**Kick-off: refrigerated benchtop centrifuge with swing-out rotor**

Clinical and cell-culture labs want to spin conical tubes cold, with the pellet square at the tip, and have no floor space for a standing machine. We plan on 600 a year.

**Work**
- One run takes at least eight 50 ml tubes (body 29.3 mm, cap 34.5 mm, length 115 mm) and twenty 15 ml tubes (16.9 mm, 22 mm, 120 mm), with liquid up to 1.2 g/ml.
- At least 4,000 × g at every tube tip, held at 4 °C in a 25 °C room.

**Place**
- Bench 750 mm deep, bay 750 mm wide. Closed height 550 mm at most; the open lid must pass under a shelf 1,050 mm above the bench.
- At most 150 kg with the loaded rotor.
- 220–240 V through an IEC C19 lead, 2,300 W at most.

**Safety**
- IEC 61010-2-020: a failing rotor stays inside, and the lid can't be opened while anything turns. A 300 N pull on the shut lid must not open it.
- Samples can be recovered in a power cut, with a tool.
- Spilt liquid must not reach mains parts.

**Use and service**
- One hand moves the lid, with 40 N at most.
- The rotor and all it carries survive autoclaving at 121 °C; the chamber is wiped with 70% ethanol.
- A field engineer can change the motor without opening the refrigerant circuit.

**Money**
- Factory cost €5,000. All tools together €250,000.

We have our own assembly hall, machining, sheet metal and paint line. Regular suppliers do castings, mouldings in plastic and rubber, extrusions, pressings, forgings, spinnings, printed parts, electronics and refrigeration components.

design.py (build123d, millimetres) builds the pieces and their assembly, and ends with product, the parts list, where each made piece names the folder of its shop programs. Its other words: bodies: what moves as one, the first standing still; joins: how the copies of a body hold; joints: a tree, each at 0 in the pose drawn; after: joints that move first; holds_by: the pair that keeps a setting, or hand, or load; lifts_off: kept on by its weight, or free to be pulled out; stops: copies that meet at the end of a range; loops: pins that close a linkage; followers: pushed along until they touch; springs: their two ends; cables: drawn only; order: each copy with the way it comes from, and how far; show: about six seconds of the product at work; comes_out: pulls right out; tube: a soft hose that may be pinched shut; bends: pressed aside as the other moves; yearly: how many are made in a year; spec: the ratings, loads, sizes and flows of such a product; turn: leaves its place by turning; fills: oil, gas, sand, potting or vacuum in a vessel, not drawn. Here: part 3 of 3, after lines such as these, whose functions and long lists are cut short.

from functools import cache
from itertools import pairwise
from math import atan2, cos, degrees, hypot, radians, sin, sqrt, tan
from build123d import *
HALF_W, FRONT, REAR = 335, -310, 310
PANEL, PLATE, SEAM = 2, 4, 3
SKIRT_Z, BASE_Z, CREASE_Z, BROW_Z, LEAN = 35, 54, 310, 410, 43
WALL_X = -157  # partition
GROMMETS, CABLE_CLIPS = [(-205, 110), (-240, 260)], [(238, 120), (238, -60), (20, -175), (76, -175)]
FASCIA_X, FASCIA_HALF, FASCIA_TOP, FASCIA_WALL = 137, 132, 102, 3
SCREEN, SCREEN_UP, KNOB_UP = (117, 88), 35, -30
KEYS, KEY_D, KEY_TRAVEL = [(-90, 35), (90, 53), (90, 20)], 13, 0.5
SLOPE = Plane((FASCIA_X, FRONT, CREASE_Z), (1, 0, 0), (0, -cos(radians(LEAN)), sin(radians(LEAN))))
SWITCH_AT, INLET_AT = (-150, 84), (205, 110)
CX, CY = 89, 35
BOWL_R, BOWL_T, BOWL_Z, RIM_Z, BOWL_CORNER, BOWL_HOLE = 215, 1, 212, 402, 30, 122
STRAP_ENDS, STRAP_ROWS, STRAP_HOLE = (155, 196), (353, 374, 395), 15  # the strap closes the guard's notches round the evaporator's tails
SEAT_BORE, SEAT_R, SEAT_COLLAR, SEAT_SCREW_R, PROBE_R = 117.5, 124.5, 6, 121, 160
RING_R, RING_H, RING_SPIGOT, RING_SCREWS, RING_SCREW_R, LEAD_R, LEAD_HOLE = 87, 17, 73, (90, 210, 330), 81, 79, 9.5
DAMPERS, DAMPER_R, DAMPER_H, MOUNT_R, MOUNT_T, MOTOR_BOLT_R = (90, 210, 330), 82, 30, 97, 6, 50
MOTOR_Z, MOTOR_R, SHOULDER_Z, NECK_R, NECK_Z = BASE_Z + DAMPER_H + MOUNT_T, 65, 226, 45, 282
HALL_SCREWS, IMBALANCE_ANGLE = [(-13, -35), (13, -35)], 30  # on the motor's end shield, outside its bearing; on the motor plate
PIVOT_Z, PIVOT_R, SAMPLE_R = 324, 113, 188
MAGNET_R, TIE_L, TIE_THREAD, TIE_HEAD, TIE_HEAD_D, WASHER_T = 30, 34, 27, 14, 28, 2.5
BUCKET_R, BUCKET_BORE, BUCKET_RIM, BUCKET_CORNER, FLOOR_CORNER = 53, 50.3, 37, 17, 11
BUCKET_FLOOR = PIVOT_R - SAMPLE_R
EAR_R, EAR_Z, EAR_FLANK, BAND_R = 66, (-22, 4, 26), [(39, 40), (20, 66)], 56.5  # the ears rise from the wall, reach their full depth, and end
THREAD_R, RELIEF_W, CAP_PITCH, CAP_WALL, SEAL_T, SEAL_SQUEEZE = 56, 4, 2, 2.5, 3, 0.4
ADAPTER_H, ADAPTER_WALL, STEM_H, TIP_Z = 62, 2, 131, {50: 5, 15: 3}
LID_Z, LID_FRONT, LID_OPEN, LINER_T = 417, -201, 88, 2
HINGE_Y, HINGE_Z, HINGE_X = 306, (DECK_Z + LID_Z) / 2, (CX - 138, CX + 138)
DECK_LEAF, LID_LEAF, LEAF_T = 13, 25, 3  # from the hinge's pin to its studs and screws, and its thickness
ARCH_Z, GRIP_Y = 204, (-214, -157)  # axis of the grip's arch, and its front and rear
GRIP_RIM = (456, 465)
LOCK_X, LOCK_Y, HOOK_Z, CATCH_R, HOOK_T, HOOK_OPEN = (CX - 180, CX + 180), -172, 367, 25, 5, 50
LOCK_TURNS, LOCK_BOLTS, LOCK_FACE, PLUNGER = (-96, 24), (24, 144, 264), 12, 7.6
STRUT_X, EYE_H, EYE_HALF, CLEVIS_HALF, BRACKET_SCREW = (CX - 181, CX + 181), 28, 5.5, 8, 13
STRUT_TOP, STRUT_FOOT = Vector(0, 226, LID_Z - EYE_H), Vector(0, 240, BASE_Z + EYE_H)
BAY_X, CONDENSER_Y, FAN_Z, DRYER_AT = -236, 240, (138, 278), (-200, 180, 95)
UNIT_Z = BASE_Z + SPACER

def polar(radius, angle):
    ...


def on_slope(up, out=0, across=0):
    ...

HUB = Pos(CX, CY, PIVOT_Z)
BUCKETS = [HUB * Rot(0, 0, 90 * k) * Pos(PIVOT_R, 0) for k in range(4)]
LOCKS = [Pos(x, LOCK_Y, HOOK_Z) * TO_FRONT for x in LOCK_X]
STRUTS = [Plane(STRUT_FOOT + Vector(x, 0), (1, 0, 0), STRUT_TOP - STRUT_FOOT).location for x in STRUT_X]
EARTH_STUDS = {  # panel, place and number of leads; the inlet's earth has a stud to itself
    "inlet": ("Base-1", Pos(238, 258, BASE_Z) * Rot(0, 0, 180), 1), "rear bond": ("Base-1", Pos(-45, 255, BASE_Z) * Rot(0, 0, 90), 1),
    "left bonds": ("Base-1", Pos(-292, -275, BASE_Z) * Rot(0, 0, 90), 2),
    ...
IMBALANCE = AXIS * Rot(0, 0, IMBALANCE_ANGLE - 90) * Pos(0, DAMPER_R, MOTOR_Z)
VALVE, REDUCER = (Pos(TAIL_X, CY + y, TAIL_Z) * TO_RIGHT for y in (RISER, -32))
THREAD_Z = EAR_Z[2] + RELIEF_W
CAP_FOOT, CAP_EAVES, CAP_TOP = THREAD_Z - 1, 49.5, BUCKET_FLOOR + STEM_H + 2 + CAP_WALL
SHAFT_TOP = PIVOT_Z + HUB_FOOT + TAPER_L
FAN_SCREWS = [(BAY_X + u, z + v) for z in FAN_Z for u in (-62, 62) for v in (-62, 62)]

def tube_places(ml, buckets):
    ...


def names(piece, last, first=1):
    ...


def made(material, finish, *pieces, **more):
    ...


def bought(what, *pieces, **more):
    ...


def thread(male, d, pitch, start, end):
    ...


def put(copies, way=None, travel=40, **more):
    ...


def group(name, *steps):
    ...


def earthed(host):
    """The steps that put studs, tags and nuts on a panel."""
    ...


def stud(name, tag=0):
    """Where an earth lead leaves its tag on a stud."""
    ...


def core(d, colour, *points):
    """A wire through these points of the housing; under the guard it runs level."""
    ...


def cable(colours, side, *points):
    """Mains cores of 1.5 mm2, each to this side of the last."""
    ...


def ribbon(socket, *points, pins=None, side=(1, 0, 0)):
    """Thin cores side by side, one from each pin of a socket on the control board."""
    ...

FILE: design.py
def through_wall(grommet, aside, up=0):
    """A cable's way through a grommet of the partition, toward the cooling bay."""
    y, z = GROMMETS[grommet]
    return [(x, y + aside, z + up) for x in (WALL_X + 20, WALL_X + 4, WALL_X - 6, WALL_X - 12)]


def act(name, joint, grip, at, by, *curve, **more):
    return {"act": name, "joint": joint, "from": curve[0][0], "to": curve[-1][0], "grip": grip, "at": at, "by": by, "curve": curve, "source": "worked", **more}


WHITE, IVORY, GREY = "#e4e6e6 paint", "#e4e6e6 plastic", "#b9bcbf plastic"
ABOVE, BELOW, LEFT, RIGHT, AHEAD, BEHIND = (0, 0, 1), (0, 0, -1), (-1, 0, 0), (1, 0, 0), (0, -1, 0), (0, 1, 0)
OUT, IN = tuple(SLOPE.z_dir), tuple(-SLOPE.z_dir)
KEY_NAMES = ["Start key", "Lid key", "Stop key"]
LOADS = [("Adapter 50-1", names("Tube 50", 5)), ("Adapter 15-1", names("Tube 15", 12)), ("Adapter 50-2", names("Tube 50", 10, 6)), ("Adapter 15-2", names("Tube 15", 24, 13))]
LUG_HOSTS = ["Guard-1"] * 4 + ["Front panel-1"] * 2 + ["Guard-1"] * 4 + ["Left side-1"] * 2 + ["Right side-1"] * 2 + ["Deck-1"] * 2
CLINCH_HOSTS = ["Left side-1"] * 3 + ["Right side-1"] * 3 + ["Rear panel-1"] * 2 + ["Partition-1"] * 2 + ["Left side-1"] * 3 + ["Right side-1"] * 3
UNLOCKED = {"lock 1": HOOK_OPEN, "lock 2": HOOK_OPEN}
OPENED = {**UNLOCKED, "lid": LID_OPEN}
CAP_OFF, TIE_OFF = 1620, 3960
PAIR, FOUR = (1, 2), (1, 2, 3, 4)
MAINS, PHASES = ("brown", "blue"), ("brown", "black", "grey", "green")
MAINS_RUN = [Vector(p) for p in ((197, 252, 60), (205, 225, 56), (238, 160, 56), (238, -100, 56), (250, -150, 56))]
SENSOR_RUN = [(76, -240, 150), (76, -218, 57), (76, -160, 57)]
GRIP_AT, GAS_SPRINGS = (FASCIA_X, GRIP_Y[0] + 1, GRIP_RIM[0] + 4), names("Gas spring tube", 2)
KEY_CURVE = (0, 1), (0.3, 3), (0.4, 2), (KEY_TRAVEL, 3)
MOTOR = "three-phase induction motor 230 V 1100 W, 2.2 Nm up to 4700 rpm, field-weakened to 15000 rpm, with speed sensor and thermal cut-out"
EXPANSION_VALVE = "thermostatic expansion valve R452A, 6 to 8 mm, with phial"
GAS_SPRING = "gas spring 8/19 damped both ways, with end damping, stroke 150, 412 between eyes, 150 N"


product = {
    "name": "Refrigerated benchtop centrifuge",
    "yearly": 600,
    "pieces": {
        **made("mild steel S235", "#7d828c paint", "Base"),
        **made("steel DC01", WHITE, "Front panel", "Left side", "Right side", "Rear panel", "Top cover", "Cover cheek", "Lid skin", "Lid cheek"),
        **made("mild steel S235", WHITE, "Deck", "Lid plate", "Lug", "Lock bracket", "Chamber floor", "Left hinge brace", "Right hinge brace"),
        **made("structural steel S355", WHITE, "Guard", "Guard strap"),
        **made("galvanised steel DX51D", "zinc steel", "Partition"),
        **made("mild steel S235", "zinc steel", "Motor plate", "Stop plate"),
        **made("stainless steel 304", "stainless steel", "Bowl", "Hook", "Strut bracket"),
        **made("stainless steel 303", "stainless steel", "Striker"),
        **made("stainless steel 303", "stainless steel", "Tie-down screw", threads=[thread(True, 10, 1.5, (0, 0, -TIE_L), (0, 0, TIE_THREAD - TIE_L))]),
        **made("ABS V0", GREY, "Fascia"),
        **made("ABS", GREY, "Grip"),
        **made("ABS", IVORY, "Hood", "Lid liner"),
        **made("ABS", "#1f5fb4 plastic", "Bezel"),
        **made("ABS", "#2238c8 plastic", "Knob"),
        **made("PET", "#eef0f0 plastic", "Overlay"),
        **made("PC", "#2a9d6a plastic", "Start key", folder="key"),
        **made("PC", "#44587f plastic", "Lid key", folder="key"),
        **made("PC", "#a8413c plastic", "Stop key", folder="key"),
        **made("PC", "clear", "Sight glass"),
        **made("FR4", "green plastic", "Control board"),
        **made("acetal (POM)", "white plastic", "Stop ring"),
        **made("HDPE", "black plastic", "Bowl seat"),
        **made("foam", "#d9c98f plastic", "Insulation"),
        **made("rubber EPDM", "black rubber", "Rim gasket", "Motor boot", "Lock collar", "Strut collar"),
        **made("copper", "copper", "Lower evaporator", "Upper evaporator", "Discharge line", "Liquid line", "Suction line"),
        **made("aluminium 7075-T6", "black anodised aluminium", "Rotor"),
        **made("aluminium 7075-T6", "black anodised aluminium", "Bucket", threads=[thread(True, 2 * THREAD_R, CAP_PITCH, (0, 0, BUCKET_RIM), (0, 0, THREAD_Z))]),
        **made("stainless steel 420", "stainless steel", "Pivot pin"),
        **made("PSU", "clear", "Bucket cap", threads=[thread(False, 2 * THREAD_R, CAP_PITCH, (0, 0, CAP_FOOT), (0, 0, BUCKET_RIM))]),
        **made("silicone", "#b5482f rubber", "Cap seal"),
        **made("PP medical", "#d8dadc plastic", "Adapter 50"),
        **made("PP medical", "#e8c21a plastic", "Adapter 15"),
        **bought("conical centrifuge tube 50 ml, filled", "Tube 50", finish="#f0c010 plastic", material="PP", grams=65, prop=True),
        **bought("conical centrifuge tube 15 ml, filled", "Tube 15", finish="#d0d0d8 plastic", material="PP", grams=22, prop=True),
        **bought("ISO7380 M6x12", "Lug screw", "Stop plate screw"),
        **bought("ISO7380 M6x10", "Strap screw"),
        **bought("ISO7380 M6x16", "Compressor bolt"),
        **bought("ISO7380 M4x8", "Brow screw", "Flange screw", "Condenser screw", "Hinge screw", "Bracket screw"),
        **bought("ISO7380 M4x20", "Unit screw"),
        **bought("ISO7380 M3x8", "Hall screw"),
        **bought("ISO7380 M5x16", "Ring screw", "Sensor screw"),
        **bought("ISO7380 M4x10", "Panel screw", "Lock screw", "Hook screw"),
        **bought("ISO7380 M4x12", "Grip screw"),
        **bought("ISO4762 M6x16", "Motor screw"),
        **bought("ISO4017 M5x30", "Earth bolt"),
        **bought("ISO4762 M4x45", "Fan screw"),
        **bought("ISO4762 M4x10", "Striker screw"),
        **bought("ISO7045 M3x8", "Board screw"),
        **bought("ISO7045 M2x10", "Switch screw"),
        **bought("TAPPING 3.5x13", "Fascia screw"),
        **bought("TAPPING 2.9x13", "Seat screw"),
        **bought("ISO7040 M8", "Foot nut", "Damper nut"),
        **bought("ISO7040 M6", "Compressor nut"),
        **bought("ISO4032 M5", "Hinge nut"),
        **bought("serrated flange lock nut DIN 6923 M5", "Earth nut", finish="zinc steel", material="steel", threads=[thread(False, 5, 0.8, (0, 0, 0), (0, 0, 5))]),
        **bought("weld nut DIN 929 M8", "Weld nut", finish="steel", material="steel", threads=[thread(False, 8, 1.25, (0, 0, 0), (0, 0, 6.5))]),
        **bought("spacer sleeve 4.3 x 12 x 10", "Spacer", finish="zinc steel", material="steel"),
        **bought("CLINCH M4", "Clinch nut"),
        **bought("STANDOFF M3x12", "Standoff"),
        **bought("INSERT M4x8", "Grip insert"),
        **bought("DIN6799 5", "Clip"),
        **bought("FOOT 16x7", "Lid buffer"),
        **bought("samarium-cobalt disc magnet 6 x 3, for 300 C", "Magnet", finish="steel", grams=0.7),
        **bought("large washer 4.3 x 12 x 1", "Hook washer", finish="zinc steel", material="steel"),
        **bought("weld stud ISO 13918 M5 x 12", "Earth stud", finish="copper", material="steel", threads=[thread(True, 5, 0.8, (0, 0, 0.8), (0, 0, 12))]),
        **bought("self-adhesive cable clip 14 x 4.5", "Cable clip", finish="white plastic", material="PA6"),
        **bought("earth ring terminal 5 mm", "Earth tag", finish="brass", material="brass"),
        **bought("conical spring washer 10.5 x 23 x 2.5", "Spring washer", finish="stainless steel", material="spring steel"),
        **bought("grooved pin ISO 8740 6 x 16", "Striker pin", finish="stainless steel", material="stainless steel"),
        **bought("grooved clevis pin 6 x 20", "Clevis pin", finish="stainless steel", material="stainless steel"),
        **bought("blanking plug for a 10 mm hole", "Plug", finish=IVORY, material="PA6", flexible=True),
        **bought("rubber grommet 20 x 14", "Grommet", finish="black rubber", material="rubber"),
        **bought("rubber grommet 14 x 8 for 4 mm plate", "Probe grommet", finish="black rubber", material="rubber"),
        **bought("EPDM grommet 14 x 8 for 1 mm sheet", "Bowl grommet", finish="black rubber", material="rubber EPDM"),
        **bought("self-adhesive closed-cell EPDM foam strip 4 x 3", "Deck seal", finish="black foam", material="foam"),
        **bought("stepless ear clamp 95 x 7", "Boot clamp", finish="stainless steel", material="stainless steel", flexible=True),  # goes on wide, then its ear is pinched shut
        **bought("rubber machine foot 50 x 50 with M8 stud", "Foot", finish="black rubber", grams=130,
                 threads=[thread(True, 8, 1.25, (0, 0, BASE_Z - PLATE), (0, 0, BASE_Z + 10))]),
        **bought("tear-off-proof rubber-metal damper 40 x 30 with two M8 x 23 studs", "Damper", finish="black rubber", grams=80,
                 threads=[thread(True, 8, 1.25, (0, 0, 0), (0, 0, -23)), thread(True, 8, 1.25, (0, 0, DAMPER_H), (0, 0, DAMPER_H + 23))]),
        **bought(MOTOR, "Motor", finish="aluminium", grams=11000,
                 threads=[thread(False, 6, 1, (*polar(MOTOR_BOLT_R, a), MOTOR_Z), (*polar(MOTOR_BOLT_R, a), MOTOR_Z + 14)) for a in range(45, 360, 90)]
                 + [thread(False, 3, 0.5, (x, y, NECK_Z), (x, y, NECK_Z - 8)) for x, y in HALL_SCREWS]),
        **bought(MOTOR, "Motor shaft", finish="steel", grams=1000,
                 threads=[thread(False, 10, 1.5, (0, 0, SHAFT_TOP), (0, 0, SHAFT_TOP - 24))]),
        **bought("potted flange-mount Hall sensor 5 V", "Rotor sensor", finish="black plastic", grams=5),
        **bought("accelerometer sensor 5 V", "Imbalance sensor", finish="black plastic", grams=10),
        **bought("push-in temperature sensor 8 x 32, NTC 10k with a separate 50 C bimetal cut-out", "Temperature probe", finish="stainless steel", grams=8),
        **bought("hermetic compressor R452A 230 V 650 W with overload protector, on rubber mounts", "Compressor", finish="black paint", material="steel", grams=16000),
        **bought("finned copper-tube condenser 144 x 296 x 58", "Condenser", finish="aluminium", material="copper", grams=2800,
                 threads=[thread(False, 4, 0.7, (x, CONDENSER_Y, z), (x, CONDENSER_Y + 12, z)) for x, z in FAN_SCREWS]),
        **bought("fan 140 x 38, 230 V 25 W", "Fan", finish="black plastic", grams=700),
        **bought("slit foam pipe insulation 10 x 6", "Suction sleeve", finish="black foam", material="foam"),
        **bought("copper inner sleeve for 8 x 1 tube", "Coil sleeve", finish="copper", material="copper"),
        **bought("filter dryer 6 mm", "Filter dryer", finish="copper", material="copper", grams=60),
        **bought(EXPANSION_VALVE, "Expansion valve", finish="brass", material="brass"),
        **bought(EXPANSION_VALVE, "Valve phial", finish="copper", material="copper", grams=20),
        **bought("band clamp 12 wide for an expansion valve's phial", "Phial strap", finish="copper", material="copper", flexible=True),
        **bought("closed-cell foam insulating tape, wound on", "Valve lagging", "Phial lagging", finish="black foam", material="foam"),
        **bought("copper reducing socket 10 to 8 mm", "Reducer", finish="copper", material="copper"),
        **bought("high-pressure switch, opens at 26 bar, on a 6 mm brazing tee", "Pressure switch", finish="copper", material="copper", grams=50),
        **bought("Schrader service valve with cap, 6 mm brazing tube", "Service valve", finish="brass", material="brass", grams=20),
        **bought("frequency inverter 230 V 1.5 kVA with heat sink, fan, brake chopper, RS-485 port and enable input", "Inverter", finish="dark grey plastic", grams=1800),
        **bought("enclosed power supply 230 V to 24 V 50 W", "Power supply", finish="aluminium", grams=250),
        **bought("two-pole solid-state relay 230 V 25 A", "Relay", finish="black plastic", grams=100),
        **bought("two-pole contactor 230 V 16 A, coil 24 V 2 W", "Contactor", finish="grey plastic", grams=180),
        **bought("aluminium-housed brake resistor 100 ohm with thermal cut-out", "Brake resistor", finish="aluminium", grams=350),
        **bought("mains inlet IEC C20 with filter and 16 A fuse", "Mains inlet", finish="black plastic", grams=150),
        **bought("two-pole rocker switch 22 x 30, 250 V 16 A", "Mains switch", finish="black plastic", material="PA6", grams=12),
        **bought("two-pole rocker switch 22 x 30, 250 V 16 A", "Rocker", finish="#d8dadc plastic", material="PA6", grams=3),
        **bought("TFT display module 5.7 inch, SPI, 5 V 2 W", "Display", finish="#a9c4c6 plastic", grams=160),
        **bought("key switch 12 x 12, 3 N", "Key switch", "Key plunger", finish="black plastic", grams=1),
        **bought("rotary encoder with push switch, 24 detents", "Encoder", "Encoder shaft", finish="zinc steel", grams=4),
        **bought("worm gearmotor 24 V 6 W 3 Nm with end switches and release socket", "Lock motor", finish="black plastic", grams=220,
                 threads=[thread(False, 4, 0.7, (*polar(20, a), 0), (*polar(20, a), 10)) for a in (0, 120, 240)]),
        **bought("worm gearmotor 24 V 6 W 3 Nm with end switches and release socket", "Lock shaft", finish="steel", grams=25,
                 threads=[thread(False, 4, 0.7, (0, 0, 0.5 - HOOK_T / 2), (0, 0, 10))]),
        **bought("sealed subminiature microswitch with a plunger of 2.5 stroke", "Lid switch", "Lid switch plunger", finish="black plastic", material="PA6"),
        **bought("stainless butt hinge 50 with two M5 studs", "Lid hinge leaf", finish="stainless steel", material="stainless steel"),
        **bought("stainless butt hinge 50 with two M5 studs", "Deck hinge leaf", finish="stainless steel", material="stainless steel",
                 threads=[thread(True, 5, 0.8, (u, -DECK_LEAF, -5), (u, -DECK_LEAF, -18)) for u in (-16, 16)]),
        **bought(GAS_SPRING, "Gas spring rod", finish="chrome", grams=90),
        **bought(GAS_SPRING, "Gas spring tube", finish="black paint", grams=160),
    },
    "bodies": {
        "frame": ["Base-1"],  # motor and compressor sway on their rubber mounts
        "lid": ["Lid skin-1", "Lid plate-1", "Lid liner-1", "Sight glass-1", "Hood-1", "Grip-1", *names("Striker screw", 4), *names("Hinge screw", 4), *names("Bracket screw", 8, 5),
                *(f"{piece}-{k}" for k in PAIR for piece in ("Lid cheek", "Grip insert", "Grip screw", "Lid hinge leaf", "Striker", "Striker pin")),
                *(f"{piece}-{k}" for k in (3, 4) for piece in ("Strut bracket", "Clevis pin", "Clip"))],
        "spindle": ["Motor shaft-1"],
        "rotor": ["Rotor-1", *names("Pivot pin", 8), *names("Magnet", 2)],
        "tie-down": ["Tie-down screw-1", "Spring washer-1"],
        **{f"bucket {k}": [f"Bucket-{k}", *([insert, *tubes] if k > 1 else [])] for k, (insert, tubes) in zip(FOUR, LOADS)},
        **{f"cap {k}": [f"Bucket cap-{k}", f"Cap seal-{k}"] for k in FOUR},
        "adapter": ["Adapter 50-1", *names("Tube 50", 5, 2)],
        "tube": ["Tube 50-1"],
        **{f"hook {k}": [f"{piece}-{k}" for piece in ("Hook", "Lock shaft", "Hook washer", "Hook screw")] for k in PAIR},
        **{f"plunger {k}": [f"Lid switch plunger-{k}"] for k in PAIR},
        **{f"strut rod {k}": [f"Gas spring rod-{k}"] for k in PAIR},
        **{f"strut tube {k}": [f"Gas spring tube-{k}"] for k in PAIR},
        **{name.lower(): [f"{name}-1", f"Key plunger-{k}"] for k, name in enumerate(KEY_NAMES, 1)},
        "knob": ["Knob-1", "Encoder shaft-1"],
        "rocker": ["Rocker-1"],
    },
    "joins": [
        *([f"Lug-{k}", host, "weld"] for k, host in enumerate(LUG_HOSTS, 1)),
        *([f"Clinch nut-{k}", host, "press"] for k, host in enumerate(CLINCH_HOSTS, 1)),
        *([f"{piece}-{k}", host, how] for k in PAIR for piece, host, how in (
            ("Cover cheek", "Top cover-1", "weld"), ("Lid cheek", "Lid skin-1", "weld"), ("Lid cheek", "Lid plate-1", "weld"), ("Lock bracket", "Deck-1", "weld"),
            ("Grip insert", "Grip-1", "press"),  # melted in
            ("Striker pin", f"Striker-{k}", "press"), ("Magnet", "Rotor-1", "glue"), ("Lid buffer", "Deck-1", "glue"),
            ("Lock collar", "Deck-1", "glue"), ("Strut collar", "Deck-1", "glue"), ("Grommet", "Partition-1", "snap"))),
        ["Lid skin-1", "Lid plate-1", "weld"], ["Chamber floor-1", "Guard-1", "weld"],
        ["Left hinge brace-1", "Guard-1", "weld"], ["Right hinge brace-1", "Guard-1", "weld"],
        ["Lid liner-1", "Lid plate-1", "glue"], ["Hood-1", "Lid skin-1", "glue"], ["Sight glass-1", "Lid liner-1", "glue"],
        ["Overlay-1", "Fascia-1", "glue"], ["Bezel-1", "Overlay-1", "glue"],
        *([copy, "Front panel-1", "press"] for copy in names("Standoff", 4)),
        *([copy, "Front panel-1", "snap"] for copy in names("Plug", 5)),
        *([copy, "Control board-1", "solder"] for copy in ("Display-1", "Encoder-1", *names("Key switch", 3))),
        *([f"{name}-1", f"Key plunger-{k}", "press"] for k, name in enumerate(KEY_NAMES, 1)),
        ["Knob-1", "Encoder shaft-1", "press"], ["Mains switch-1", "Right side-1", "snap"],
        *([f"Earth stud-{k}", host, "weld"] for k, (host, _, _) in enumerate(EARTH_STUDS.values(), 1)), *([copy, "Base-1", "weld"] for copy in names("Weld nut", 3)),
        *([copy, "Base-1", "glue"] for copy in names("Cable clip", 4)), ["Suction sleeve-1", "Suction line-1", "glue"],
        ["Deck seal-1", "Deck-1", "glue"], ["Valve lagging-1", "Expansion valve-1", "glue"], ["Phial lagging-1", "Reducer-1", "glue"],
        ["Phial strap-1", "Suction line-1", "clamp"], ["Phial strap-1", "Valve phial-1", "clamp"],
        ["Display-1", "Control board-1", "glue"],  # by its four pads
        # Medium thread locker, which a key undoes
        *([copy, "Motor-1", "glue"] for copy in names("Motor screw", 4) + names("Hall screw", 2)), *([f"Hook screw-{k}", f"Lock shaft-{k}", "glue"] for k in PAIR), ["Sensor screw-1", "Motor plate-1", "glue"],
        ["Probe grommet-1", "Chamber floor-1", "snap"], ["Bowl grommet-1", "Bowl-1", "snap"], ["Temperature probe-1", "Bowl grommet-1", "press"],
        ["Insulation-1", "Bowl-1", "overmould"], ["Insulation-1", "Bowl seat-1", "overmould"],
        ["Rim gasket-1", "Deck-1", "snap"], ["Motor boot-1", "Bowl seat-1", "snap"], ["Boot clamp-1", "Motor boot-1", "clamp"],
        # The coil is soft-soldered to the bowl; every joint that holds refrigerant is brazed by torch
        *([f"{half} evaporator-1", other, "solder"] for half in ("Lower", "Upper") for other in ("Coil sleeve-1", "Bowl-1")),
        *([f"{a}-1", f"{b}-1", "solder"] for a, b in pairwise(
            ("Service valve", "Compressor", "Pressure switch", "Discharge line", "Condenser", "Filter dryer", "Liquid line", "Expansion valve",
             "Lower evaporator", "Upper evaporator", "Reducer", "Suction line", "Compressor"))),
        *([copy, "Rotor-1", "press"] for copy in names("Pivot pin", 8)),
        *([f"Cap seal-{k}", f"Bucket cap-{k}", "press"] for k in FOUR),  # kept in behind the crests of the thread
        # Every adapter and tube lifts out; only the first of each has a joint
        *([insert, f"Bucket-{k}", "rests"] for k, (insert, _) in zip(FOUR, LOADS) if k > 1),
        *([tube, insert, "rests"] for insert, tubes in LOADS for tube in tubes if tube != "Tube 50-1"),
    ],
    "joints": [
        {"name": "lid", "type": "hinge", "on": "frame", "moves": "lid", "at": (CX, HINGE_Y, HINGE_Z), "axis": LEFT, "range": [0, LID_OPEN], "after": UNLOCKED,
         "holds_by": ["Gas spring tube-1", "Gas spring rod-1"]},  # its weight keeps it down up to about 35 degrees; from there the springs lift it and hold it open
        *(joint for k, lock, strut in zip(PAIR, LOCKS, STRUTS) for joint in (
            {"name": f"lock {k}", "type": "hinge", "on": "frame", "moves": f"hook {k}", "at": lock.position, "axis": AHEAD, "range": [0, HOOK_OPEN],
             "holds_by": [f"Lock motor-{k}", f"Lock shaft-{k}"]},  # the worm holds it, and the motor's own switches end its travel
            {"name": f"lid switch {k}", "type": "slide", "on": "frame", "moves": f"plunger {k}", "at": (lock * Pos(0, 15, PLUNGER)).position, "axis": ABOVE, "range": [-1, 1.5]},
            {"name": f"strut swing {k}", "type": "hinge", "on": "frame", "moves": f"strut rod {k}", "at": strut.position, "axis": RIGHT},
            {"name": f"strut {k}", "type": "slide", "on": f"strut rod {k}", "moves": f"strut tube {k}", "at": (strut * Pos(0, 0, 150)).position, "axis": strut.z_axis.direction})),
        {"name": "spin", "type": "hinge", "on": "frame", "moves": "spindle", "at": (CX, CY, 200), "axis": ABOVE},
        {"name": "tie-down", "type": "screw", "on": "spindle", "moves": "tie-down", "at": HUB.position, "axis": ABOVE, "pitch": 1.5, "range": [0, TIE_OFF], "comes_out": True, "after": OPENED},
        # The rotor goes onto the taper at any angle, and is driven by friction
        {"name": "rotor lift", "type": "slide", "on": "spindle", "moves": "rotor", "at": HUB.position, "axis": ABOVE, "range": [0, 180], "comes_out": True, "holds_by": "hand", "after": {**OPENED, "tie-down": TIE_OFF}},
        *(joint for k, place in zip(FOUR, BUCKETS) for joint in (
            # Only lifting a bucket needs the lid open; it swings with no stop, between where weight and speed put it
            {"name": f"bucket {k}", "type": "turn-slide", "on": "rotor", "moves": f"bucket {k}", "at": place.position, "axis": ABOVE, "about": -place.y_axis.direction,
             "range": {"slide": [0, 120], "turn": [0, 90]}, "comes_out": True, "holds_by": "load", "after": OPENED},
            {"name": f"cap {k}", "type": "screw", "on": f"bucket {k}", "moves": f"cap {k}", "at": place.position, "axis": ABOVE, "pitch": CAP_PITCH, "range": [0, CAP_OFF],
             "comes_out": True, "after": OPENED})),
        {"name": "adapter", "type": "slide", "on": "bucket 1", "moves": "adapter", "at": BUCKETS[0].position, "axis": ABOVE, "range": [0, 115], "comes_out": True, "holds_by": "hand", "after": {**OPENED, "cap 1": CAP_OFF}},
        {"name": "tube", "type": "slide", "on": "adapter", "moves": "tube", "at": tube_places(50, BUCKETS)[0].position, "axis": ABOVE, "range": [0, 120], "comes_out": True, "lifts_off": True, "after": {**OPENED, "cap 1": CAP_OFF}},
        *({"name": name.lower(), "type": "slide", "on": "frame", "moves": name.lower(), "at": on_slope(v, -8, u), "axis": IN, "range": [0, KEY_TRAVEL]} for name, (u, v) in zip(KEY_NAMES, KEYS)),
        {"name": "knob", "type": "turn-slide", "on": "frame", "moves": "knob", "at": on_slope(KNOB_UP), "axis": IN, "range": {"slide": [0, KEY_TRAVEL]}},
        {"name": "mains", "type": "hinge", "on": "frame", "moves": "rocker", "at": (HALF_W, *SWITCH_AT), "axis": AHEAD, "range": [0, 20], "holds_by": ["Mains switch-1", "Rocker-1"]},
    ],
    "loops": [{"between": [f"strut tube {k}", "lid"], "at": STRUT_TOP + Vector(x, 0), "axis": RIGHT} for k, x in zip(PAIR, STRUT_X)],
    "springs": [{"copy": copy, "from": ["frame", STRUT_FOOT + Vector(x, 0)], "to": ["lid", STRUT_TOP + Vector(x, 0)]} for copy, x in zip(GAS_SPRINGS, STRUT_X)],
    "stops": [{"joint": "lid", "at": LID_OPEN, "between": ["Gas spring tube-1", "Gas spring rod-1"]},
              {"joint": "lid", "at": 0, "between": ["Lid liner-1", "Lid buffer-1"]},
              {"joint": "tube", "at": 0, "between": ["Tube 50-1", "Adapter 50-1"]}],
    "bends": [["Rim gasket-1", "Lid liner-1"]],
    "fills": [{"in": "Condenser-1", "of": "refrigerant R452A", "litres": 0.47}],  # the whole circuit's 0.53 kg, as liquid
    "followers": [{"joint": f"lid switch {k}", "between": [f"Lid switch plunger-{k}", f"Striker-{k}"], "toward": 1} for k in PAIR],
    "cables": [
        *cable(MAINS, RIGHT, (200, 268, 118), (198, 256, 100), *MAINS_RUN, (300, -152, 57), (320, -150, 69)),  # inlet to switch
        *(core(3, "green", *run, *stud(*end)[::-1]) for run, end in (
            ([(214, 268, 90), (214, 258, 80)], ("inlet", 0)), (stud("rear"), ("rear bond", 0)),
            (stud("left"), ("left bonds", 0)), ([(-242, -167, 90), (-285, -200, 90)], ("left bonds", 1)),  # compressor
            ([(50, -226, 80), (100, -212, 80), (175, -211, 78)], ("unit bonds", 0)), ([(192, -258, 95), (197, -236, 92)], ("unit bonds", 1)),  # inverter, supply
            (stud("right"), ("right bonds", 0)), (stud("front"), ("right bonds", 1)), ([*stud("deck"), (232, -235, 330), (305, -240, 150)], ("right bonds", 2)))),
        *cable(MAINS, ABOVE, (315, -150, 90), (270, -185, 108), (215, -226, 108), (172.5, -228, 108)),  # switch to contactor
        *cable(MAINS, ABOVE, (315, -156, 90), (292, -215, 118), (240, -272, 118), (200, -275, 118)),  # switch to supply
        # Switch to fans: they cool the motor whenever the machine is on
        *cable(MAINS, ABOVE, (315, -144, 90), (270, -175, 122), (150, -211, 130), (0, -211, 125), *through_wall(0, 3.4, -1.5),
               (-300, -185, 110), (-324, -100, 115), (-322, 190, FAN_Z[0]), (-306, 220, FAN_Z[0] + 20)),
        *cable(MAINS, BEHIND, (-306, 218, FAN_Z[0] + 35), (-320, 218, FAN_Z[0] + 55), (-320, 218, FAN_Z[1]), (-306, 218, FAN_Z[1] + 20)),
        *cable(MAINS, ABOVE, (127.5, -246, 100), (50, -246, 100)),  # contactor to inverter
        *cable(MAINS, ABOVE, (172.5, -244, 80), (233.2, -244, 80)),  # contactor to relay

        *cable(MAINS, ABOVE, (245, -229.5, 80), (230, -212, 88), (150, -211, 95), (0, -211, 100), *through_wall(0, 0, -1.5), (-225, -192, 108), (-242, -167, 108)),  # relay to compressor
        *cable(PHASES, RIGHT, (15.5, -220, 72), (15.5, -203, 56), (15.5, -152, 56), (CX - 4.5, -75, 100), (CX - 4.5, CY - MOTOR_R, 110)),  # inverter to motor
        *cable(MAINS, ABOVE, (-120, -235, 110), *through_wall(0, -3.4, -1.5), (-174, -222, 92), (-182, -235, 80)),  # inverter to brake resistor
        {**core(1.5, "grey", *((place * Pos(0, v, w)).position for place, v, w in ((VALVE, -11, -6), (VALVE, -25, -6), (REDUCER, 30, -20), (REDUCER, 15, -20)))),
         "finish": "copper"},  # the capillary from valve to phial
        *ribbon("supply", (195, -275, 190), (170, -275, 134)),
        *ribbon("relay", (235, -250, 160), (250, -262, 90)),
        *ribbon("contactor", (160, -240, 190), (150, -234, 122)),
        *ribbon("inverter", (30, -270, 224)),
        *ribbon("motor", *SENSOR_RUN, (CX - 8, -75, 130), (CX, CY - MOTOR_R, 150)),  # speed and cut-out
        *ribbon("rotor", *SENSOR_RUN, (CX + 8, -75, 145), *((CX, CY - r, z) for r, z in (
            (LEAD_R, 178), (LEAD_R, 192), (LEAD_R, 208), (77, 216), (68, 227.5), (62, 228), (48, 228), (43.4, 229.5), (43.4, 235), (43.4, NECK_Z), (41, NECK_Z + 3)))),
        *ribbon("imbalance", *SENSOR_RUN, (CX + 20, -85, 105), (CX + 75, -25, 130), (CX + 88, 40, 120), (IMBALANCE * Pos(10, 0, 10)).position),
        *ribbon("probe", *SENSOR_RUN, (CX, CY - PROBE_R, 140), (CX, CY - PROBE_R, BOWL_Z - 30)),  # temperature and cut-out
        *ribbon("resistor", (-20, -250, 275), *through_wall(1, -2), (-200, -255, 220), (-200, -255, UNIT_Z + 30), side=BEHIND),
        *ribbon("pressure", (-20, -240, 280), *through_wall(1, 2), (-190, -200, 285), (-190, 20, 302), (-245, 45, 302), (-261, 20, 302), side=ABOVE),
        *(wire for k, x, way in zip(PAIR, LOCK_X, (1, -1)) for wire in (
            *ribbon(f"lock {k}", (x + 15 * way, -240, 350), (x - 12, LOCK_Y - 44, HOOK_Z), pins=range(1, 7)),
            *ribbon(f"lock {k}", (x + 60 * way, -215, 355), (x + 35 * way, -181, 358), (x + 15 * way, -181, 362), (x + 8 * way, -181, HOOK_Z + 6.5), pins=(7, 8)))),
    ],
    "order": [
        put("Base-1"), put(names("Weld nut", 3), BELOW), *earthed("Base-1"), put(names("Cable clip", 4), ABOVE), put(names("Foot", 4), BELOW), put(names("Foot nut", 4), ABOVE),
        put(names("Strut bracket", 2), ABOVE), put(names("Bracket screw", 4), ABOVE),
        group("coil", put("Lower evaporator-1"), put("Coil sleeve-1", AHEAD, 8), put("Upper evaporator-1", path=[(0, -7, 0), (0, 0, 100)])),
        group("bowl", put("Bowl-1"), put("@coil", BELOW, 220), put("Bowl seat-1", BELOW), put("Insulation-1", in_place="poured"), put("Bowl grommet-1", ABOVE)),
        group("chamber", put("Guard-1"), put("Chamber floor-1", BELOW, 150), put(names("Lug", 4), BELOW), put([*names("Lug", 10, 7), "Left hinge brace-1", "Right hinge brace-1"], ABOVE),
              put("Probe grommet-1", BELOW), put("@bowl", ABOVE, 220), put(names("Seat screw", 3), BELOW),
              put("Guard strap-1", LEFT, 60), *(put(names("Strap screw", 3 * k, 3 * k - 2), (*polar(1, a), 0)) for k, a in enumerate(STRAP_ENDS, 1))),
        put("@chamber", ABOVE, 300), put(names("Lug screw", 4), BELOW),
        # Dampers, drive and probe go in through the bowl, and come out that way for service
        *(put(f"Damper-{k}", path=[(0, 0, 30), (*polar(-20, a), 0), (0, 0, 350)]) for k, a in enumerate(DAMPERS, 1)),
        group("drive", put(["Motor-1", "Motor shaft-1"]), put("Motor plate-1", BELOW), put(names("Motor screw", 4), BELOW),
              put(["Rotor sensor-1", "Imbalance sensor-1"], ABOVE, 250), put(["Sensor screw-1", *names("Hall screw", 2)], ABOVE)),
        put("@drive", ABOVE, 330), put(names("Damper nut", 3), ABOVE, 330),
        group("stop", put("Stop plate-1"), put("Stop ring-1", ABOVE), put(names("Ring screw", 3), BELOW)),
        put("@stop", ABOVE, 230), put(names("Stop plate screw", 8), ABOVE, 230),
        put(["Motor boot-1", "Temperature probe-1"], ABOVE, 230), put("Boot clamp-1", ABOVE, 220),
        group("partition", put("Partition-1"), put(names("Clinch nut", 10, 9), BELOW), put(names("Grommet", 2), LEFT)),
        put("@partition", LEFT, 80), put(names("Flange screw", 2), ABOVE),
        put(["Compressor-1", "Condenser-1"], path=[(0, 0, 15), (-200, 0, 0)]), put([*names("Condenser screw", 2), *names("Compressor bolt", 4), "Earth bolt-1"], ABOVE),
        put([*names("Compressor nut", 4), "Earth nut-11"], BELOW),
        # Wet wraps keep the torch's heat from the foam and the valve
        put(["Filter dryer-1", "Reducer-1"], LEFT), put(["Expansion valve-1", "Valve phial-1"], LEFT), put(["Pressure switch-1", "Service valve-1"], ABOVE),
        put("Discharge line-1", ABOVE, 130), put(["Liquid line-1", "Suction line-1"], LEFT, 170), put("Phial strap-1", in_place="wound"),
        # The circuit is leak-tested, evacuated and charged with 0.53 kg of R452A through the service valve, then lagged
        put(["Valve lagging-1", "Phial lagging-1"], in_place="wound"), put("Suction sleeve-1", in_place="opened"), put("Fan-1", LEFT, 180), put("Fan-2", LEFT, 180),
        put(names("Fan screw", 8), path=[(0, -50, 0), (0, 0, 45), (-200, 0, 0)]),
        put(names("Spacer", 10), ABOVE), put(["Inverter-1", "Power supply-1", "Contactor-1", "Relay-1", "Brake resistor-1"], ABOVE), put(names("Unit screw", 10), ABOVE, 180),
        group("deck", put("Deck-1"), *earthed("Deck-1"), put(names("Lock bracket", 2), BELOW), put(names("Lug", 16, 15), ABOVE),
              *(put([f"Lock motor-{k}", f"Lock shaft-{k}"], AHEAD, 60) for k in PAIR), put(names("Lock screw", 6), BEHIND),
              *(put([f"Lid switch-{k}", f"Lid switch plunger-{k}"], BEHIND) for k in PAIR), put(names("Switch screw", 4), BEHIND),
              put(names("Hook", 2), BEHIND), put(names("Hook washer", 2), BEHIND), put(names("Hook screw", 2), BEHIND),
              put(names("Lock collar", 2) + names("Strut collar", 2), ABOVE), put("Deck seal-1", in_place="wound")),
        put("@deck", ABOVE, 120), put([*names("Lug screw", 10, 7), *names("Panel screw", 10, 9)], ABOVE), put("Rim gasket-1", ABOVE), put(names("Lid buffer", 2), ABOVE),
        group("left side", put("Left side-1"), *earthed("Left side-1"), put(names("Lug", 12, 11), RIGHT), put(names("Clinch nut", 3), AHEAD, 10), put(names("Clinch nut", 13, 11), ABOVE, 10)),
        group("right side", put("Right side-1"), *earthed("Right side-1"), put(names("Lug", 14, 13), LEFT), put(names("Clinch nut", 6, 4), AHEAD, 10), put(names("Clinch nut", 16, 14), ABOVE, 10),
              put(["Mains switch-1", "Rocker-1"], RIGHT)),
        put("@left side", LEFT), put("@right side", RIGHT), put(names("Lug screw", 14, 11), ABOVE, 70), put(names("Panel screw", 16, 11), BELOW),
        group("board", put("Control board-1"), put("Display-1", OUT), put(["Encoder-1", "Encoder shaft-1"], OUT),
              *(put([f"Key switch-{k}", f"Key plunger-{k}"], OUT) for k in (1, 2, 3)), put([f"{name}-1" for name in KEY_NAMES], OUT)),
        group("front", put("Front panel-1"), *earthed("Front panel-1"), put(names("Lug", 6, 5), BEHIND), put(names("Standoff", 4), OUT),
              put("Fascia-1", AHEAD, 120), put(names("Fascia screw", 4), BEHIND), put("Overlay-1", OUT), put("Bezel-1", OUT),
              put("@board", path=[-SLOPE.z_dir * 18, (0, 120, 0)]), put(names("Board screw", 4), IN), put(["Knob-1", *names("Plug", 5)], OUT)),
        put("@front", AHEAD, 150), put(names("Brow screw", 5), ABOVE), put(names("Lug screw", 6, 5), BELOW),
        group("cover", put("Top cover-1"), put(names("Cover cheek", 2), BELOW, 60)),
        put("@cover", ABOVE, 60), put(names("Lug screw", 16, 15), RIGHT, 15),
        group("rotor", put("Rotor-1"), put(names("Magnet", 2), BELOW),
              *(put(f"Pivot pin-{2 * k + n}", tuple(place.y_axis.direction * way), 40) for k, place in enumerate(BUCKETS) for n, way in ((1, 1), (2, -1)))),
        put("@rotor", ABOVE, 200), put("Spring washer-1", ABOVE), put("Tie-down screw-1", ABOVE),
        put(names("Bucket", 4), ABOVE, 200), put([insert for insert, _ in LOADS], ABOVE, 200), put([tube for _, tubes in LOADS for tube in tubes], ABOVE, 200),
        *(step for k in FOUR for step in (group(f"cap {k}", put(f"Bucket cap-{k}"), put(f"Cap seal-{k}", BELOW)), put(f"@cap {k}", ABOVE, 100))),
        group("lid", put("Lid plate-1"), put(names("Lid cheek", 2), ABOVE), put("Lid skin-1", ABOVE, 60), put("Lid liner-1", BELOW), put("Hood-1", ABOVE),
              put("Sight glass-1", BELOW, 80), group("grip", put("Grip-1"), put(names("Grip insert", 2), BELOW)), put("@grip", ABOVE), put(names("Grip screw", 2), BELOW),
              put(names("Striker", 2), BELOW), put(names("Striker pin", 2), AHEAD), put(names("Striker screw", 4), BELOW),
              *(put([f"Deck hinge leaf-{k}", f"Lid hinge leaf-{k}"], BELOW) for k in PAIR), put(names("Hinge screw", 4), BELOW),
              put(names("Strut bracket", 4, 3), BELOW), put(names("Bracket screw", 8, 5), BELOW),
              *(put([f"Gas spring tube-{k}", f"Gas spring rod-{k}"], BELOW) for k in PAIR), put(names("Clevis pin", 4, 3), LEFT, 32), put(names("Clip", 4, 3), BELOW)),
        put("@lid", ABOVE, 400),  # the hooks stand open for this step
        put(names("Hinge nut", 4), BELOW), put(names("Clevis pin", 2), LEFT, 32), put(names("Clip", 2), ABOVE),
        group("rear", put("Rear panel-1"), *earthed("Rear panel-1"), put(names("Clinch nut", 8, 7), AHEAD), put("Mains inlet-1", BEHIND, 60), put(names("Panel screw", 8, 7), BEHIND)),
        put("@rear", BEHIND, 60), put(names("Panel screw", 6), BEHIND),
    ],
    "show": [
        {"move": {"lid key": KEY_TRAVEL}, "seconds": 0.2},
        {"move": {"lid key": 0, **UNLOCKED}, "seconds": 0.3},
        {"move": {"lid": LID_OPEN}, "seconds": 1.3},
        {"move": {"spin": 180, **{f"bucket {k}.turn": 90 for k in FOUR}}, "seconds": 1.2},
        {"move": {"spin": 360, **{f"bucket {k}.turn": 0 for k in FOUR}}, "seconds": 1.1},
        {"move": {"lid": 0}, "seconds": 1.2},
        {"move": {"lock 1": 0, "lock 2": 0, "knob.turn": 90, "start key": KEY_TRAVEL}, "seconds": 0.4},
        {"move": {"start key": 0, "spin": 1080, **{f"bucket {k}.turn": 90 for k in FOUR}}, "seconds": 0.6},
    ],
    "spec": {
        "size": [670, 650, 489], "volts": 230, "watts": 2000, "rpm": 4700, "rcf": 4643,  # with this swing-out rotor; the drive takes angle rotors to 15000 rpm
        "grams": 136000,  # 125 kg and the loaded rotor
        "range_c": [-20, 121],  # the chamber works up to 40; only rotor, buckets, caps and adapters are autoclaved
        "mates": [["Adapter 50-1", "tube 50 hole"], ["Adapter 15-1", "tube 15 hole"]],
        # The sample touches only its tube, and the rest only after a breakage
        "wetted": ["Tube 50-1", "Adapter 50-1", "Adapter 15-1", "Bucket-1", "Bucket cap-1", "Cap seal-1", "Rotor-1", "Pivot pin-1", "Magnet-1"],
        "meets": ["water", "ethanol", "autoclave"],
        "loads": [{"in": copy, "bar": 28} for copy in ("Discharge line-1", "Lower evaporator-1")],
        "acts": [
            act("switch on", "mains", "Rocker-1", (HALF_W + 7, SWITCH_AT[0], SWITCH_AT[1] + 8), ["toggle of the bought switch"], (0, 0), (8, 5), (11, 0), (20, 0)),
            act("key press", "lid key", "Lid key-1", on_slope(KEYS[1][1], 4.5, KEYS[1][0]), ["dome of the bought switch"], *KEY_CURVE),  # start and stop alike
            act("door", "lid", "Grip-1", GRIP_AT, GAS_SPRINGS, (0, 14), (20, 10), (50, 1), (LID_OPEN, -18)),
            act("lift", "rotor lift", "Rotor-1", (CX + 60, CY + 60, PIVOT_Z), [], (0, 109), (180, 109)),  # with its loaded buckets
            act("rotor fix", "tie-down", "Tie-down screw-1", (CX + TIE_HEAD_D / 2, CY, PIVOT_Z + 42), [["Tie-down screw-1", "Motor shaft-1"], ["Spring washer-1", "Rotor-1"]],
                (TIE_OFF, 20), (90, 20), (0, 10000), hold="Rotor-1"),
            act("lift", "adapter", "Adapter 50-1", (CX + PIVOT_R, CY, PIVOT_Z + BUCKET_FLOOR + STEM_H - 5), [], (0, 4), (115, 4), hold="Bucket-1"),
            act("tube from hole", "tube", "Tube 50-1", (CX + PIVOT_R + 32, CY, PIVOT_Z + 41), [], (0, 0.65), (120, 0.65), hold="Adapter 50-1"),
            act("screw cap", "cap 1", "Bucket cap-1", (CX + PIVOT_R + THREAD_R + 3, CY, PIVOT_Z + 35), [["Cap seal-1", "Bucket-1"]],
                (CAP_OFF, 10), (72, 10), (36, 900), (0, 2500), hold="Bucket-1"),
            act("bucket hang", "bucket 1.slide", "Bucket-1", (CX + PIVOT_R + BAND_R, CY, PIVOT_Z + 10), [], (120, 12), (0, 12)),
            act("lid latch", "lid", "Grip-1", GRIP_AT, [*GAS_SPRINGS, ["Lid liner-1", "Rim gasket-1"]], (LID_OPEN, 24), (50, 10), (20, 2), (1, -1), (0.1, 18)),  # there the lid switches trip, and the hooks draw it shut
            act("knob detent", "knob.turn", "Knob-1", on_slope(KNOB_UP, 13, 12.7), ["detent of the bought encoder"], (0, 0), (4, 15), (7.5, 0), (11, -10), (15, 0)),
            act("key press", "knob.slide", "Knob-1", on_slope(KNOB_UP, 20.5), ["dome of the bought encoder"], *KEY_CURVE),
        ],
    },
}
